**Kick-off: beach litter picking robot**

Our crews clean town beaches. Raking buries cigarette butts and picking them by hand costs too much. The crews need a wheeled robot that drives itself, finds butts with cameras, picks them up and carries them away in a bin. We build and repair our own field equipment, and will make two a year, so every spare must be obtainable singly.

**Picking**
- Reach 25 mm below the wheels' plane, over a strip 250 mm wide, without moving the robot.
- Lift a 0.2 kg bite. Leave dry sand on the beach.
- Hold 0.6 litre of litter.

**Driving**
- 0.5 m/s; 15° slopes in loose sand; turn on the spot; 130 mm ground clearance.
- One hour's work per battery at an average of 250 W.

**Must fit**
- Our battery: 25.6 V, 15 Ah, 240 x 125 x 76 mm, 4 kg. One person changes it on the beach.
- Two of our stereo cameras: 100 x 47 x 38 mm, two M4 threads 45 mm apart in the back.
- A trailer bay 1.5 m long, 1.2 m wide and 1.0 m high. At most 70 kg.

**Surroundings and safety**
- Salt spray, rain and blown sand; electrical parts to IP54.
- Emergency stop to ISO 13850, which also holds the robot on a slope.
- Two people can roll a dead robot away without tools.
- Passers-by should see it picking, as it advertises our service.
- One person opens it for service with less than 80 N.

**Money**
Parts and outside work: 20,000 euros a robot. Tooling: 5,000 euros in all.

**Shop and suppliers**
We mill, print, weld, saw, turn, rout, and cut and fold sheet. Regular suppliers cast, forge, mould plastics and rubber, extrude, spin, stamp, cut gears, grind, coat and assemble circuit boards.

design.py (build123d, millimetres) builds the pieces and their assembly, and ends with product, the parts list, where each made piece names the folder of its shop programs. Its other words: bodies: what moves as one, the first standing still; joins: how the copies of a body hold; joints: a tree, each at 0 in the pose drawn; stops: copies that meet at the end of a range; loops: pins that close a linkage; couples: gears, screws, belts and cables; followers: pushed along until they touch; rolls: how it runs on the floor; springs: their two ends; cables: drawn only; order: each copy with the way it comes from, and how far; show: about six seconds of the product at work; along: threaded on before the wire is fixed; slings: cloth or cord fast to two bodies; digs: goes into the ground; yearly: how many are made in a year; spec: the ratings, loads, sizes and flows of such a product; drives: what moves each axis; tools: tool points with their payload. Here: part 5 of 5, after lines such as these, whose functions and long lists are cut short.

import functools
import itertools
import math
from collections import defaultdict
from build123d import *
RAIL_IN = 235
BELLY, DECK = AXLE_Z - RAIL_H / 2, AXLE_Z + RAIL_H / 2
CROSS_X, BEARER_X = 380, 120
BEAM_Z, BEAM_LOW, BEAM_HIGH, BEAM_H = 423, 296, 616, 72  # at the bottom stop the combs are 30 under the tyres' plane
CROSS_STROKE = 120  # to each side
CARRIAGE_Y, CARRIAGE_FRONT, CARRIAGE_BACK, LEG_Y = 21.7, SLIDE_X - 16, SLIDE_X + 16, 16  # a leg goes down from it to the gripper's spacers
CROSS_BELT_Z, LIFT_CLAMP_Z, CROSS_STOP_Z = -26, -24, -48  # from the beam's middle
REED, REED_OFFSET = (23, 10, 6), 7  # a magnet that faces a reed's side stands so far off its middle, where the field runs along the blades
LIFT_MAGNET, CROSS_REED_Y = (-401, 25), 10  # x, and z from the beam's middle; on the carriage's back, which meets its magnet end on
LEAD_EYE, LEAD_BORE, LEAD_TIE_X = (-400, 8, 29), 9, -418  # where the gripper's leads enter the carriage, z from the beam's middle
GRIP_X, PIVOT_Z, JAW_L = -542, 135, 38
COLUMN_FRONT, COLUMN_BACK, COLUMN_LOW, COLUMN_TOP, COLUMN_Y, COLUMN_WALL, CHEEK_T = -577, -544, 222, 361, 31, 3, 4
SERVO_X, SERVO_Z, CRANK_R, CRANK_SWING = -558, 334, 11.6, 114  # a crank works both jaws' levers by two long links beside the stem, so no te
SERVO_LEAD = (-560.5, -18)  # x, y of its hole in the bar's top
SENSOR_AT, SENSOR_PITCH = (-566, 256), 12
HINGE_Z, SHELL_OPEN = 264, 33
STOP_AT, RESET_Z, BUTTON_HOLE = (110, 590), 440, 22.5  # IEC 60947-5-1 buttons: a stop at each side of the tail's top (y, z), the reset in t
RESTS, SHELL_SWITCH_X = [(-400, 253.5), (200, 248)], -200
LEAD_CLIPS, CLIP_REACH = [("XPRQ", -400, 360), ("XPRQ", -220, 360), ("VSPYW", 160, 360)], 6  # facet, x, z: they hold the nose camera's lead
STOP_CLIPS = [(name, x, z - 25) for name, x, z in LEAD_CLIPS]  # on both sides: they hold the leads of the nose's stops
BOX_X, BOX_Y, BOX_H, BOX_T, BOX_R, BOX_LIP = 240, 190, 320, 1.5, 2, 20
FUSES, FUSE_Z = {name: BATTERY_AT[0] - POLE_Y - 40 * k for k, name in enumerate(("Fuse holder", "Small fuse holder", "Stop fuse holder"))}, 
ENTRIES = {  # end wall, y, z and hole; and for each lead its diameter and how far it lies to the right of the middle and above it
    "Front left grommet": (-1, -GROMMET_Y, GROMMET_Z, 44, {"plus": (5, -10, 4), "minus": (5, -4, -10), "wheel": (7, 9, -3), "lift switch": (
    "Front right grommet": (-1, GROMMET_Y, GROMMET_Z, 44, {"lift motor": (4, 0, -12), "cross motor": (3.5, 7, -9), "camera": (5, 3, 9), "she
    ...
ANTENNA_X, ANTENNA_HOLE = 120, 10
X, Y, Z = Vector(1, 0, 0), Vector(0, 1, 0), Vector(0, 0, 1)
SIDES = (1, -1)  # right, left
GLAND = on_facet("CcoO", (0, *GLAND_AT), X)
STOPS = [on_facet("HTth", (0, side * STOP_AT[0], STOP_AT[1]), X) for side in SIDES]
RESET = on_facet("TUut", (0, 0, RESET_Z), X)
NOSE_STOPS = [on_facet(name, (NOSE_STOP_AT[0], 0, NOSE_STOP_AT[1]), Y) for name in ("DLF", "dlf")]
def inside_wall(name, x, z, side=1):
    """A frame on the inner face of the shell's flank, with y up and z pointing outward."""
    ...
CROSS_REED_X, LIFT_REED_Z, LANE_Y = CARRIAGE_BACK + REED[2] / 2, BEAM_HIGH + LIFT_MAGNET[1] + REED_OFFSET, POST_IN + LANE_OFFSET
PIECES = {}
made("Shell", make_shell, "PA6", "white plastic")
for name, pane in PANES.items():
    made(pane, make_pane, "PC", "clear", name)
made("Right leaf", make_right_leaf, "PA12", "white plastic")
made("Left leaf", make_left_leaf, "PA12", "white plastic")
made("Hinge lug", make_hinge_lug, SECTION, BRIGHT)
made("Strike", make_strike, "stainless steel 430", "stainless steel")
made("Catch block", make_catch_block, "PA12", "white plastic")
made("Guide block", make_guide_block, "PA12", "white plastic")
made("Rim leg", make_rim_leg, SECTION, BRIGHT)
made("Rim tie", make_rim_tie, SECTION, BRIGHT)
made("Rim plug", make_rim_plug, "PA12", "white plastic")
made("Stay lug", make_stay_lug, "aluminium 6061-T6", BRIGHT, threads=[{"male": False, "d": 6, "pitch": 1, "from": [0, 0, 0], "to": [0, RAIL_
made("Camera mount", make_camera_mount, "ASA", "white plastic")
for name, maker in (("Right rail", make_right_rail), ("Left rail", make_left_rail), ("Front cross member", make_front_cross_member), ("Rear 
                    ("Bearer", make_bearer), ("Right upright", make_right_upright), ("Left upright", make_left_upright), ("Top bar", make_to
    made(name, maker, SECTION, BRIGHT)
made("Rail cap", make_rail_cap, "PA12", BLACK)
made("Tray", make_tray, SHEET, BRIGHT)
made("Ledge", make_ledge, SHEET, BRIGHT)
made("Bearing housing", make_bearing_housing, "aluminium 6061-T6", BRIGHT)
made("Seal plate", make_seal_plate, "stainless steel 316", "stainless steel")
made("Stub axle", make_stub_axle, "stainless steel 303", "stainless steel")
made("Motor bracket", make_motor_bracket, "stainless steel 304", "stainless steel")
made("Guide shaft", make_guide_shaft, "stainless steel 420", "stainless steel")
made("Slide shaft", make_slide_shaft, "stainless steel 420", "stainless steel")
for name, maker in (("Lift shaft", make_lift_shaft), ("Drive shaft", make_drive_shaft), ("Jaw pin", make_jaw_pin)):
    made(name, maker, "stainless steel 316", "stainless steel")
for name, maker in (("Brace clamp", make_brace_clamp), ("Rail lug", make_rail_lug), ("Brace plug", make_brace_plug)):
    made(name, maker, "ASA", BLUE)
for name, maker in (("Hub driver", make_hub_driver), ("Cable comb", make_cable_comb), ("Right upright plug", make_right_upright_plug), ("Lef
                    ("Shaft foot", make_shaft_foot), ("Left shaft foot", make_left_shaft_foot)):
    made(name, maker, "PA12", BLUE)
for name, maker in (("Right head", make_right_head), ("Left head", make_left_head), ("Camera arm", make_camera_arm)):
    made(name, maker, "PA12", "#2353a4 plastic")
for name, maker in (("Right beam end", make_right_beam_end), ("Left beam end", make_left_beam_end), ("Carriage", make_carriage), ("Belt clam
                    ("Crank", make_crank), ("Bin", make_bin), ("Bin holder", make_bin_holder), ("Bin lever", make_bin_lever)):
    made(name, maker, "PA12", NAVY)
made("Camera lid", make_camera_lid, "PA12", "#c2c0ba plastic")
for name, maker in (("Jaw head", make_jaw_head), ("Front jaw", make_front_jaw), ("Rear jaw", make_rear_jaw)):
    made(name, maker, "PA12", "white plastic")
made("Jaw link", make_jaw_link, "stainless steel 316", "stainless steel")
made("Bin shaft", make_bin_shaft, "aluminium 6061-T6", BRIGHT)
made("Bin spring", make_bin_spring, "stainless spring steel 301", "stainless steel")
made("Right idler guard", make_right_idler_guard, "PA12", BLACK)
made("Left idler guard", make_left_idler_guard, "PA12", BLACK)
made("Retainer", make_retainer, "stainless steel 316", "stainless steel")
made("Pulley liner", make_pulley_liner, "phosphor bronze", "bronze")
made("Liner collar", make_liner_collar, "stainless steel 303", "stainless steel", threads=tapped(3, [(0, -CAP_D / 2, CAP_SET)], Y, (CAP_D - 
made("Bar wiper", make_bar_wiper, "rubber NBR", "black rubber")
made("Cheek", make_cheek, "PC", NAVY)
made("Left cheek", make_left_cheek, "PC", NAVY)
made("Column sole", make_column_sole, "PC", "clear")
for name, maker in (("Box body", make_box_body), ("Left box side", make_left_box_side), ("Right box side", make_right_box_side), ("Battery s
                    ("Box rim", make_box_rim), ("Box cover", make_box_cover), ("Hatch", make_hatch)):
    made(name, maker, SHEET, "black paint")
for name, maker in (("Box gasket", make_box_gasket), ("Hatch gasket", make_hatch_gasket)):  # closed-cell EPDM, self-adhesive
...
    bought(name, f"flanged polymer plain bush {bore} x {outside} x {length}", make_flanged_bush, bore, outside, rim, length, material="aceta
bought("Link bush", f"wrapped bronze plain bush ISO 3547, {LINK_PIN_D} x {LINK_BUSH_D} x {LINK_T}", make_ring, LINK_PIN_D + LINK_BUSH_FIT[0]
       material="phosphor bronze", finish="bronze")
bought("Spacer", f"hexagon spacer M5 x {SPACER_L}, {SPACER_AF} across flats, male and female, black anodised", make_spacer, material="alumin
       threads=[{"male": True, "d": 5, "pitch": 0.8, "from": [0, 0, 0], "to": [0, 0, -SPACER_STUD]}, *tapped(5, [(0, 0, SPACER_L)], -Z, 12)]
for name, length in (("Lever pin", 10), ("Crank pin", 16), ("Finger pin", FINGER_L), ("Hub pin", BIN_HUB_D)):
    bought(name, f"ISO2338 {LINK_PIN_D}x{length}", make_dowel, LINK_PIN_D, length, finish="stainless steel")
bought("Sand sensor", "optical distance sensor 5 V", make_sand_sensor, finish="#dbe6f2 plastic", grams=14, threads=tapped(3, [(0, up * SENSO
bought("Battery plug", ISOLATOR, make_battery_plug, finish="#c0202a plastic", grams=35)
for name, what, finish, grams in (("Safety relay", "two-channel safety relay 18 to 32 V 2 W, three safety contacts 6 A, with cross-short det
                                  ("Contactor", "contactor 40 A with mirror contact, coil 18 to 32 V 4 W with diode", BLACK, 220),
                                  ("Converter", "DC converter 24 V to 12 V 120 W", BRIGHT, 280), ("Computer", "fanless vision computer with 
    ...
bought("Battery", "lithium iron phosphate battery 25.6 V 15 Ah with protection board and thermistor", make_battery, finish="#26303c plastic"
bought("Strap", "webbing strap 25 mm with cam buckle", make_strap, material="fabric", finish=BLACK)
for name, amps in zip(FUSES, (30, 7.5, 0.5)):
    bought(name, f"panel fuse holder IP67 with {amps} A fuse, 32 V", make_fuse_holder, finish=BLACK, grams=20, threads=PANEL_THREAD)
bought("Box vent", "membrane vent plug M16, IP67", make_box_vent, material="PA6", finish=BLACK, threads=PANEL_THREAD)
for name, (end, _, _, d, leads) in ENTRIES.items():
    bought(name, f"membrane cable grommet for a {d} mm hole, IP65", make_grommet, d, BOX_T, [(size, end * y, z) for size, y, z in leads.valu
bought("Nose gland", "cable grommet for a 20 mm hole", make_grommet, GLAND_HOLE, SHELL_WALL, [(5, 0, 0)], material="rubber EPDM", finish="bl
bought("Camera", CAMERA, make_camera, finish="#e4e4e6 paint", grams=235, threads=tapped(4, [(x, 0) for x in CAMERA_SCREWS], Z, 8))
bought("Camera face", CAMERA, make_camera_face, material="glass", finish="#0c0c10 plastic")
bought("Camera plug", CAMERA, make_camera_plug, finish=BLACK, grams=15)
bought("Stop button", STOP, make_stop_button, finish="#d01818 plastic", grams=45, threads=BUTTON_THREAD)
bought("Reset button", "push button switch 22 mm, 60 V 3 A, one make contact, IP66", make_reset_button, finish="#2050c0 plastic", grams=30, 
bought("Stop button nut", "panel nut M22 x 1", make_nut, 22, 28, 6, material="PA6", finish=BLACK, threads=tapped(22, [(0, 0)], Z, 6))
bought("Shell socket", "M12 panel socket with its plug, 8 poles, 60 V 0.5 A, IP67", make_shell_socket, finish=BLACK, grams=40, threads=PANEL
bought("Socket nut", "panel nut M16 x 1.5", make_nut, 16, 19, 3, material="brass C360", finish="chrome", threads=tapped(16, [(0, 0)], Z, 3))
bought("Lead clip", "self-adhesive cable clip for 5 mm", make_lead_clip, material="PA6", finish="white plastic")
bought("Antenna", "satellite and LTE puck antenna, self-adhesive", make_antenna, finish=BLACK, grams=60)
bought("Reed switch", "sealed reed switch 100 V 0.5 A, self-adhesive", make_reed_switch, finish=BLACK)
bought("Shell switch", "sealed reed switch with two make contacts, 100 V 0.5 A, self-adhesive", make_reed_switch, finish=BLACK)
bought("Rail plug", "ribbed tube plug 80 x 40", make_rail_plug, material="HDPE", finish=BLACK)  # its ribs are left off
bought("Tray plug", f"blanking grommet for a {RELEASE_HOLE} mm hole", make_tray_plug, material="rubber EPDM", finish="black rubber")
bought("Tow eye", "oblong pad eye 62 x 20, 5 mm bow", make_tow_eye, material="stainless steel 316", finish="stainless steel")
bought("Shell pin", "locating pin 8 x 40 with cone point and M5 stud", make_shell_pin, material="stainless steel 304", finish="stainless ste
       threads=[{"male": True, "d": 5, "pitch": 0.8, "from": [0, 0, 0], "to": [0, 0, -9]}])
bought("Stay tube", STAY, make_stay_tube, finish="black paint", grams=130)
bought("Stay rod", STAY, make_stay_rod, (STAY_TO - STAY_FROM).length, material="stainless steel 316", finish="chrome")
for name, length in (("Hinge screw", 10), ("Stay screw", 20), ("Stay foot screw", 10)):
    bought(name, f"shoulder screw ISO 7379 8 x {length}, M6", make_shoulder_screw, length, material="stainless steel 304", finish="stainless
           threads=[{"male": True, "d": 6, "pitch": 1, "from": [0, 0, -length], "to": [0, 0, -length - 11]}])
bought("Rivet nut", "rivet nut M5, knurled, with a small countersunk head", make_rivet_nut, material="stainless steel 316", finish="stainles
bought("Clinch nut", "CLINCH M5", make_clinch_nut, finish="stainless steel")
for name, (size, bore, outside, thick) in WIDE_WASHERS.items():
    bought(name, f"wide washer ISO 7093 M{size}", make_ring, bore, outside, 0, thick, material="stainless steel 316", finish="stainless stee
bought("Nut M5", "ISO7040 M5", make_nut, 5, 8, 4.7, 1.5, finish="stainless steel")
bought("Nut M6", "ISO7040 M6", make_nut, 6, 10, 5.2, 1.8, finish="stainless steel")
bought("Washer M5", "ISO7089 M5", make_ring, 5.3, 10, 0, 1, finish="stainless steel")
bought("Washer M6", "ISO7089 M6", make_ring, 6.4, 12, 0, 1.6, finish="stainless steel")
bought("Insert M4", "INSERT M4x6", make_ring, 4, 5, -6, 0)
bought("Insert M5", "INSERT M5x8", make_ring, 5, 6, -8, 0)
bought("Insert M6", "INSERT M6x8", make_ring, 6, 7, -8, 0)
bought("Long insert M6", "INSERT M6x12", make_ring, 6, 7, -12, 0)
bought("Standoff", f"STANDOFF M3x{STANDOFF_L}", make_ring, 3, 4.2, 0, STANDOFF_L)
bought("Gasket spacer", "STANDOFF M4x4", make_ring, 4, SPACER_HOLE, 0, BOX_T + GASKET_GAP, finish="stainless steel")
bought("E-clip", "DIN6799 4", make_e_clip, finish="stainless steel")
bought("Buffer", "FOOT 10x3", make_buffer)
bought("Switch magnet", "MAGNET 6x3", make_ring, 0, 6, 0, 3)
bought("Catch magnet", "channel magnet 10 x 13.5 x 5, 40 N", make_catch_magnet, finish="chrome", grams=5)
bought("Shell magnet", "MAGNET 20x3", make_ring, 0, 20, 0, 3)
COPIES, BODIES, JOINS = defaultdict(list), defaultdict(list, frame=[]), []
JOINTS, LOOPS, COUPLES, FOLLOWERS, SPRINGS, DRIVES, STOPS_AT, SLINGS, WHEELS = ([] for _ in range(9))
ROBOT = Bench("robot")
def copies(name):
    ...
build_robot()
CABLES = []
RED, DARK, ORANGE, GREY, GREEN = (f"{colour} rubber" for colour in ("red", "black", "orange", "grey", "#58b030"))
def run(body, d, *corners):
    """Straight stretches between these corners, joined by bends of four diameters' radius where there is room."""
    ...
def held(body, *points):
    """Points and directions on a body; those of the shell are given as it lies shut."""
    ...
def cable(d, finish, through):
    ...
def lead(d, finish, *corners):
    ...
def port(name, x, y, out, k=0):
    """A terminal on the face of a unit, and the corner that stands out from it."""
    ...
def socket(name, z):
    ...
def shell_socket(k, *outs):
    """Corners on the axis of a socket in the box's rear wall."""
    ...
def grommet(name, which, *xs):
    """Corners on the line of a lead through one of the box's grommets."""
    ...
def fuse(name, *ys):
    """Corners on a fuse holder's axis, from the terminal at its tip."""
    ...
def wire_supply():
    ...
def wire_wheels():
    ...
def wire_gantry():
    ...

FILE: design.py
def wire_gripper():
    """Three flexible leads hang side by side in a free loop of 295 from the box's front wall to the carriage, which never stands more than 275 away."""
    _, entry_y, entry_z, _, leads = ENTRIES["Gripper grommet"]
    eye_z, sensor = BEAM_Z + LEAD_EYE[2], (SENSOR_AT[0], COLUMN_Y + CHEEK_T + 11)
    reed = Vector(CROSS_REED_X, CROSS_REED_Y - REED[0] / 2, BEAM_Z + CROSS_STOP_Z)
    for (name, (d, y, z)), turn in zip(leads.items(), (-176, -150, -163)):
        start = socket(name, entry_z - 110)
        through_eye = lambda *xs: [(x, LEAD_EYE[1] + y, eye_z + z) for x in xs]
        arch = lambda x, y, end: run("carriage", d, *through_eye(LEAD_EYE[0] + 2, CARRIAGE_FRONT - 20)) + run("carriage", d, (x, y, COLUMN_TOP + 25), (x, y, end))
        beyond = {"servo": arch(*SERVO_LEAD, SERVO_Z + 10), "sand sensor": arch(*sensor, SENSOR_AT[1] + 12),
                  "cross switch": run("carriage", d, *through_eye(LEAD_EYE[0] + 2, CARRIAGE_BACK + 12), (reed.X, -20, eye_z), (reed.X, -20, reed.Z), reed)}[name]
        fixed = run("frame", d, *start, *grommet("Gripper", name, turn, -BOX_X - 5))
        sag = held("frame", (((LEAD_EYE[0] - BOX_X) / 2 - 15, (entry_y + LEAD_EYE[1]) / 2 + 3 * y, eye_z - 75 + z), -X))
        cable(d, DARK, fixed + sag + beyond)


def wire_signals():
    lead(5, GREY, *port("Computer", 59, 0, 30), *port("Network switch", -38, -20, 55)[::-1])
    lead(5, GREY, *port("Radio", 15, 20, 35), *port("Network switch", 15, -20, 30)[::-1])
    lead(4, GREY, *port("Computer", 59, -30, 35), *socket("computer", 330)[::-1])
    lead(3, DARK, *port("Radio", 32, 28, 50), (-163, 110, 535), (ANTENNA_X, 0, 535), (ANTENNA_X, 0, DECK + BOX_H))
    loop = [((-15, 5, 32), -X), ((-33, -13, 32), -Y), ((-17, -31, 29), (1, 0, -0.2)), ((0, -16, 20), (0, 1, -0.1))]
    outside = held("shell", *((GLAND.from_local_coords(p), GLAND.from_local_coords(tuple(way)) - GLAND.origin) for p, way in loop))
    clips = [inside_wall(*place).offset(-CLIP_REACH).origin + X * way for place in LEAD_CLIPS for way in (-20, 20)]
    inside = run("shell", 5, GLAND.offset(3).origin, GLAND.offset(-35).origin, (-620, 240, 388), (-480, 244, 360), *clips, (215, 246, 388), (CROSS_X, 246, 388),
                 (CROSS_X, 200, 330), (CROSS_X, 200, HINGE_Z + 6), (CROSS_X, 178, HINGE_Z + 6))
    cable(5, GREEN, outside + inside + run("frame", 5, *shell_socket(0, 85, 48)))
    lead(5, GREEN, *shell_socket(0, -18, -60), (180, 85, 460), *port("Network switch", 38, 22, 388)[::-1])


def wire_stop_circuit():
    small, stop = ((FUSES[name] + way * 6, BOX_Y - 32, FUSE_Z) for name, way in (("Small fuse holder", -1), ("Stop fuse holder", 1)))
    lead(2, ORANGE, small, stop)
    lead(2, ORANGE, *fuse("Stop fuse holder", -60), *port("Safety relay", -20, 5, 240)[::-1])
    lead(2, DARK, *port("Safety relay", -45, -5, 26), (137.5, -35, 330), *port("Converter", -20, -30, 56)[::-1])
    lead(4, ORANGE, *port("Safety relay", 0, -5, 24), (139.5, -80, 365), *port("Contactor", -14, 12, 45)[::-1])  # coil and mirror contact
    lead(4, ORANGE, *port("Safety relay", -8, 5, 270), *socket("brake contact", 400)[::-1])
    lead(3, GREY, port("Safety relay", 40, 5, 0)[0], port("Computer", -35, 25, 0)[0])
    switch = (SHELL_SWITCH_X - REED[0] / 2, RAIL_IN + 5, DECK + REED[2] / 2)
    lead(4, ORANGE, *port("Safety relay", 12, -5, 62), (101.5, -92, 305), (60, -92, 305), (-70, 100, 305), *grommet("Front right", "shell switch", -110, -256), (-272, 135, 320), (-272, 215, 320), (-272, 215, switch[2]), (-245, *switch[1:]), switch)
    right, other, reset = (at.offset(-42) for at in (*STOPS, RESET))
    back = lambda at, x, *hs: [at.from_local_coords((x, 0, h)) for h in hs]
    cable(4, ORANGE, run("shell", 4, *back(right, -5, 0, -20), *back(other, 0, -20, 0)))
    cable(3, ORANGE, run("shell", 3, *back(right, 0, 0, -32), *back(reset, 0, -20, 0)))
    for side, start, nose in zip(SIDES, (right, other), NOSE_STOPS):  # forward along each flank, over the leaf and under the nose camera's lead
        clips = [inside_wall(*place, side).offset(-CLIP_REACH).origin + X * way for place in reversed(STOP_CLIPS) for way in (20, -20)]
        out = [start.from_local_coords(p) for p in ((0, 7, 0), (0, 7, -24), (side * 60, 7, -24))]
        cable(5, ORANGE, run("shell", 5, *out, (412, side * 248, 378), (215, side * 248, 378), *clips, (-475, side * 253, 345), *back(nose.offset(-42), 0, -20, 0)))
    tail = run("shell", 5, *back(right, 6, 0, -45), (CROSS_X, STOP_AT[0], HINGE_Z + 6), (CROSS_X, 70, HINGE_Z + 6))
    cable(5, ORANGE, tail + run("frame", 5, *shell_socket(1, 85, 48)))
    lead(5, ORANGE, *shell_socket(1, -18, -60), (180, 45, 440), (115, -35, 470), *port("Safety relay", -33, 5, 48)[::-1])


for wire in (wire_supply, wire_wheels, wire_gantry, wire_signals, wire_stop_circuit):
    wire()

if __name__ == "__main__":
    assembly = Compound(children=[
        *copies("Shell"),  # Shell
        *copies("Brow pane"),  # Brow pane
        *copies("Corner pane"),  # Corner pane
        *copies("Side pane"),  # Side pane
        *copies("Roof side pane"),  # Roof side pane
        *copies("Quarter pane"),  # Quarter pane
        *copies("Front pane"),  # Front pane
        *copies("Roof pane"),  # Roof pane
        *copies("Chin corner pane"),  # Chin corner pane
        *copies("Chin pane"),  # Chin pane
        *copies("Right leaf"),  # Right leaf
        *copies("Left leaf"),  # Left leaf
        *copies("Hinge lug"),  # Hinge lug
        *copies("Strike"),  # Strike
        *copies("Catch block"),  # Catch block
        *copies("Guide block"),  # Guide block
        *copies("Rim leg"),  # Rim leg
        *copies("Rim tie"),  # Rim tie
        *copies("Rim plug"),  # Rim plug
        *copies("Stay lug"),  # Stay lug
        *copies("Camera mount"),  # Camera mount
        *copies("Right rail"),  # Right rail
        *copies("Left rail"),  # Left rail
        *copies("Front cross member"),  # Front cross member
        *copies("Rear cross member"),  # Rear cross member
        *copies("Bearer"),  # Bearer
        *copies("Right upright"),  # Right upright
        *copies("Left upright"),  # Left upright
        *copies("Top bar"),  # Top bar
        *copies("Brace"),  # Brace
        *copies("Rail cap"),  # Rail cap
        *copies("Tray"),  # Tray
        *copies("Ledge"),  # Ledge
        *copies("Bearing housing"),  # Bearing housing
        *copies("Seal plate"),  # Seal plate
        *copies("Stub axle"),  # Stub axle
        *copies("Motor bracket"),  # Motor bracket
        *copies("Guide shaft"),  # Guide shaft
        *copies("Slide shaft"),  # Slide shaft
        *copies("Lift shaft"),  # Lift shaft
        *copies("Drive shaft"),  # Drive shaft
        *copies("Jaw pin"),  # Jaw pin
        *copies("Brace clamp"),  # Brace clamp
        *copies("Rail lug"),  # Rail lug
        *copies("Brace plug"),  # Brace plug
        *copies("Hub driver"),  # Hub driver
        *copies("Right head"),  # Right head
        *copies("Left head"),  # Left head
        *copies("Camera arm"),  # Camera arm
        *copies("Right beam end"),  # Right beam end
        *copies("Left beam end"),  # Left beam end
        *copies("Carriage"),  # Carriage
        *copies("Column"),  # Column
        *copies("Front jaw"),  # Front jaw
        *copies("Rear jaw"),  # Rear jaw
        *copies("Crank"),  # Crank
        *copies("Jaw link"),  # Jaw link
        *copies("Bin"),  # Bin
        *copies("Bin holder"),  # Bin holder
        *copies("Belt clamp"),  # Belt clamp
        *copies("Cable comb"),  # Cable comb
        *copies("Right upright plug"),  # Right upright plug
        *copies("Left upright plug"),  # Left upright plug
        *copies("Shaft foot"),  # Shaft foot
        *copies("Left shaft foot"),  # Left shaft foot
        *copies("Bin lever"),  # Bin lever
        *copies("Camera lid"),  # Camera lid
        *copies("Jaw head"),  # Jaw head
        *copies("Bin shaft"),  # Bin shaft
        *copies("Bin spring"),  # Bin spring
        *copies("Right idler guard"),  # Right idler guard
        *copies("Left idler guard"),  # Left idler guard
        *copies("Retainer"),  # Retainer
        *copies("Pulley liner"),  # Pulley liner
        *copies("Liner collar"),  # Liner collar
        *copies("Bar wiper"),  # Bar wiper
        *copies("Cheek"),  # Cheek
        *copies("Left cheek"),  # Left cheek
        *copies("Column sole"),  # Column sole
        *copies("Box body"),  # Box body
        *copies("Left box side"),  # Left box side
        *copies("Right box side"),  # Right box side
        *copies("Battery shelf"),  # Battery shelf
        *copies("Box rim"),  # Box rim
        *copies("Box cover"),  # Box cover
        *copies("Hatch"),  # Hatch
        *copies("Box gasket"),  # Box gasket
        *copies("Hatch gasket"),  # Hatch gasket
        *copies("Controller board"),  # Controller board
        *copies("Tyre"),  # Tyre
        *copies("Wheel hub"),  # Wheel hub
        *copies("Valve"),  # Valve
        *copies("Gearmotor"),  # Gearmotor
        *copies("Gearmotor shaft"),  # Gearmotor shaft
        *copies("Brake lever"),  # Brake lever
        *copies("Wheel coupling"),  # Wheel coupling
        *copies("Cross pin"),  # Cross pin
        *copies("Stub key"),  # Stub key
        *copies("V-ring"),  # V-ring
        *copies("Circlip"),  # Circlip
        *copies("Bush circlip"),  # Bush circlip
        *copies("Inner ring 6004"),  # Inner ring 6004
        *copies("Outer ring 6004"),  # Outer ring 6004
        *copies("Inner ring 688"),  # Inner ring 688
        *copies("Outer ring 688"),  # Outer ring 688
        *copies("Inner ring 6801"),  # Inner ring 6801
        *copies("Outer ring 6801"),  # Outer ring 6801
        *copies("Lift motor"),  # Lift motor
        *copies("Lift rotor"),  # Lift rotor
        *copies("Cross motor"),  # Cross motor
        *copies("Cross rotor"),  # Cross rotor
        *copies("Lift idler"),  # Lift idler
        *copies("Lift idler sleeve"),  # Lift idler sleeve
        *copies("Lift belt"),  # Lift belt
        *copies("Cross idler"),  # Cross idler
        *copies("Cross idler sleeve"),  # Cross idler sleeve
        *copies("Cross belt"),  # Cross belt
        *copies("Lift pulley"),  # Lift pulley
        *copies("Cross pulley"),  # Cross pulley
        *copies("Pulley spacer"),  # Pulley spacer
        *copies("Shaft coupling"),  # Shaft coupling
        *copies("Linear bearing"),  # Linear bearing
        *copies("Long linear bearing"),  # Long linear bearing
        *copies("Wiper"),  # Wiper
        *copies("Bellows"),  # Bellows
        *copies("Lead tie"),  # Lead tie
        *copies("Brace tie"),  # Brace tie
        *copies("Balancer"),  # Balancer
        *copies("Servo"),  # Servo
        *copies("Servo output"),  # Servo output
        *copies("Servo hub"),  # Servo hub
        *copies("Web bush"),  # Web bush
        *copies("Cheek bush"),  # Cheek bush
        *copies("Link bush"),  # Link bush
        *copies("Lever pin"),  # Lever pin
        *copies("Crank pin"),  # Crank pin
        *copies("Finger pin"),  # Finger pin
        *copies("Hub pin"),  # Hub pin
        *copies("Spacer"),  # Spacer
        *copies("Sand sensor"),  # Sand sensor
        *copies("Battery plug"),  # Battery plug
        *copies("Safety relay"),  # Safety relay
        *copies("Contactor"),  # Contactor
        *copies("Converter"),  # Converter
        *copies("Computer"),  # Computer
        *copies("Network switch"),  # Network switch
        *copies("Radio"),  # Radio
        *copies("Motor driver"),  # Motor driver
        *copies("Battery socket"),  # Battery socket
        *copies("Terminal"),  # Terminal
        *copies("Battery"),  # Battery
        *copies("Strap"),  # Strap
        *copies("Fuse holder"),  # Fuse holder
        *copies("Small fuse holder"),  # Small fuse holder
        *copies("Stop fuse holder"),  # Stop fuse holder
        *copies("Box vent"),  # Box vent
        *copies("Front left grommet"),  # Front left grommet
        *copies("Front right grommet"),  # Front right grommet
        *copies("Rear left grommet"),  # Rear left grommet
        *copies("Rear right grommet"),  # Rear right grommet
        *copies("Gripper grommet"),  # Gripper grommet
        *copies("Nose gland"),  # Nose gland
        *copies("Camera"),  # Camera
        *copies("Camera face"),  # Camera face
        *copies("Camera plug"),  # Camera plug
        *copies("Stop button"),  # Stop button
        *copies("Reset button"),  # Reset button
        *copies("Stop button nut"),  # Stop button nut
        *copies("Shell socket"),  # Shell socket
        *copies("Socket nut"),  # Socket nut
        *copies("Lead clip"),  # Lead clip
        *copies("Antenna"),  # Antenna
        *copies("Reed switch"),  # Reed switch
        *copies("Shell switch"),  # Shell switch
        *copies("Rail plug"),  # Rail plug
        *copies("Tray plug"),  # Tray plug
        *copies("Tow eye"),  # Tow eye
        *copies("Shell pin"),  # Shell pin
        *copies("Stay tube"),  # Stay tube
        *copies("Stay rod"),  # Stay rod
        *copies("Hinge screw"),  # Hinge screw
        *copies("Stay screw"),  # Stay screw
        *copies("Stay foot screw"),  # Stay foot screw
        *copies("Rivet nut"),  # Rivet nut
        *copies("Clinch nut"),  # Clinch nut
        *copies("Wide washer M3"),  # Wide washer M3
        *copies("Wide washer M4"),  # Wide washer M4
        *copies("Wide washer"),  # Wide washer
        *copies("Washer M8"),  # Washer M8
        *copies("Nut M5"),  # Nut M5
        *copies("Nut M6"),  # Nut M6
        *copies("Washer M5"),  # Washer M5
        *copies("Washer M6"),  # Washer M6
        *copies("Insert M4"),  # Insert M4
        *copies("Insert M5"),  # Insert M5
        *copies("Insert M6"),  # Insert M6
        *copies("Long insert M6"),  # Long insert M6
        *copies("Standoff"),  # Standoff
        *copies("Gasket spacer"),  # Gasket spacer
        *copies("E-clip"),  # E-clip
        *copies("Buffer"),  # Buffer
        *copies("Switch magnet"),  # Switch magnet
        *copies("Catch magnet"),  # Catch magnet
        *copies("Shell magnet"),  # Shell magnet
        *copies("Button screw M5x12"),  # Button screw M5x12
        *copies("Button screw M5x10"),  # Button screw M5x10
        *copies("Set screw M4x10"),  # Set screw M4x10
        *copies("Button screw M5x20"),  # Button screw M5x20
        *copies("Button screw M4x8"),  # Button screw M4x8
        *copies("Tapping screw 2.9x9.5"),  # Tapping screw 2.9x9.5
        *copies("Cap screw M6x90"),  # Cap screw M6x90
        *copies("Button screw M5x16"),  # Button screw M5x16
        *copies("Button screw M6x30"),  # Button screw M6x30
        *copies("Cap screw M5x20"),  # Cap screw M5x20
        *copies("Button screw M5x25"),  # Button screw M5x25
        *copies("Cap screw M3x8"),  # Cap screw M3x8
        *copies("Button screw M4x12"),  # Button screw M4x12
        *copies("Set screw M3x6"),  # Set screw M3x6
        *copies("Set screw M3x4"),  # Set screw M3x4
        *copies("Tapping screw 4.2x16"),  # Tapping screw 4.2x16
        *copies("Set screw M4x8"),  # Set screw M4x8
        *copies("Button screw M5x30"),  # Button screw M5x30
        *copies("Tapping screw 2.9x13"),  # Tapping screw 2.9x13
        *copies("Button screw M3x8"),  # Button screw M3x8
        *copies("Button screw M3x10"),  # Button screw M3x10
        *copies("Button screw M4x6"),  # Button screw M4x6
        *copies("Button screw M4x25"),  # Button screw M4x25
        *copies("Button screw M5x40"),  # Button screw M5x40
        *copies("Button screw M8x20"),  # Button screw M8x20
    ])

product = {
    "name": "Litter-picking rover",
    "yearly": 2,
    "pieces": {name: words for name, (_, words) in PIECES.items()},
    "bodies": BODIES,
    "joins": JOINS,
    "joints": JOINTS,
    "stops": STOPS_AT,
    "loops": LOOPS,
    "couples": COUPLES,
    "followers": FOLLOWERS,
    "springs": SPRINGS,
    "slings": SLINGS,
    "drives": DRIVES,
    "rolls": {"along": -X, "wheels": WHEELS},
    "tools": [{"on": "Jaw head-1", "at": [GRIP_X, 0, PIVOT_Z - JAW_L], "payload_kg": 0.2}],
    "digs": ["Front jaw-1", "Rear jaw-1"],
    "cables": CABLES,
    "order": ROBOT.steps,
    "show": [
        {"move": {"shell": -SHELL_OPEN}, "seconds": 0.8},
        {"move": {"roll": 450, "cross": 110, "jaws": 100}, "seconds": 1.2},
        {"move": {"lift": JAW_L + 6 - PIVOT_Z}, "seconds": 0.5},  # to a hard floor; in sand and hollows it goes on to 30 below
        {"move": {"jaws": 0}, "seconds": 0.5},
        {"move": {"lift": BEAM_HIGH - BEAM_Z, "cross": -60}, "seconds": 1.5},
        {"move": {"cross": -CROSS_STROKE}, "seconds": 0.8},  # the bin swings out under the jaws
        {"move": {"jaws": 100}, "seconds": 0.5},
        {"move": {"cross": 0, "shell": 0}, "seconds": 1},  # the bin swings back, and the shell is opened to empty it
    ],
    "spec": {"grams": 52000, "volts": 25.6, "watts": 250, "run_hours": 1},
}
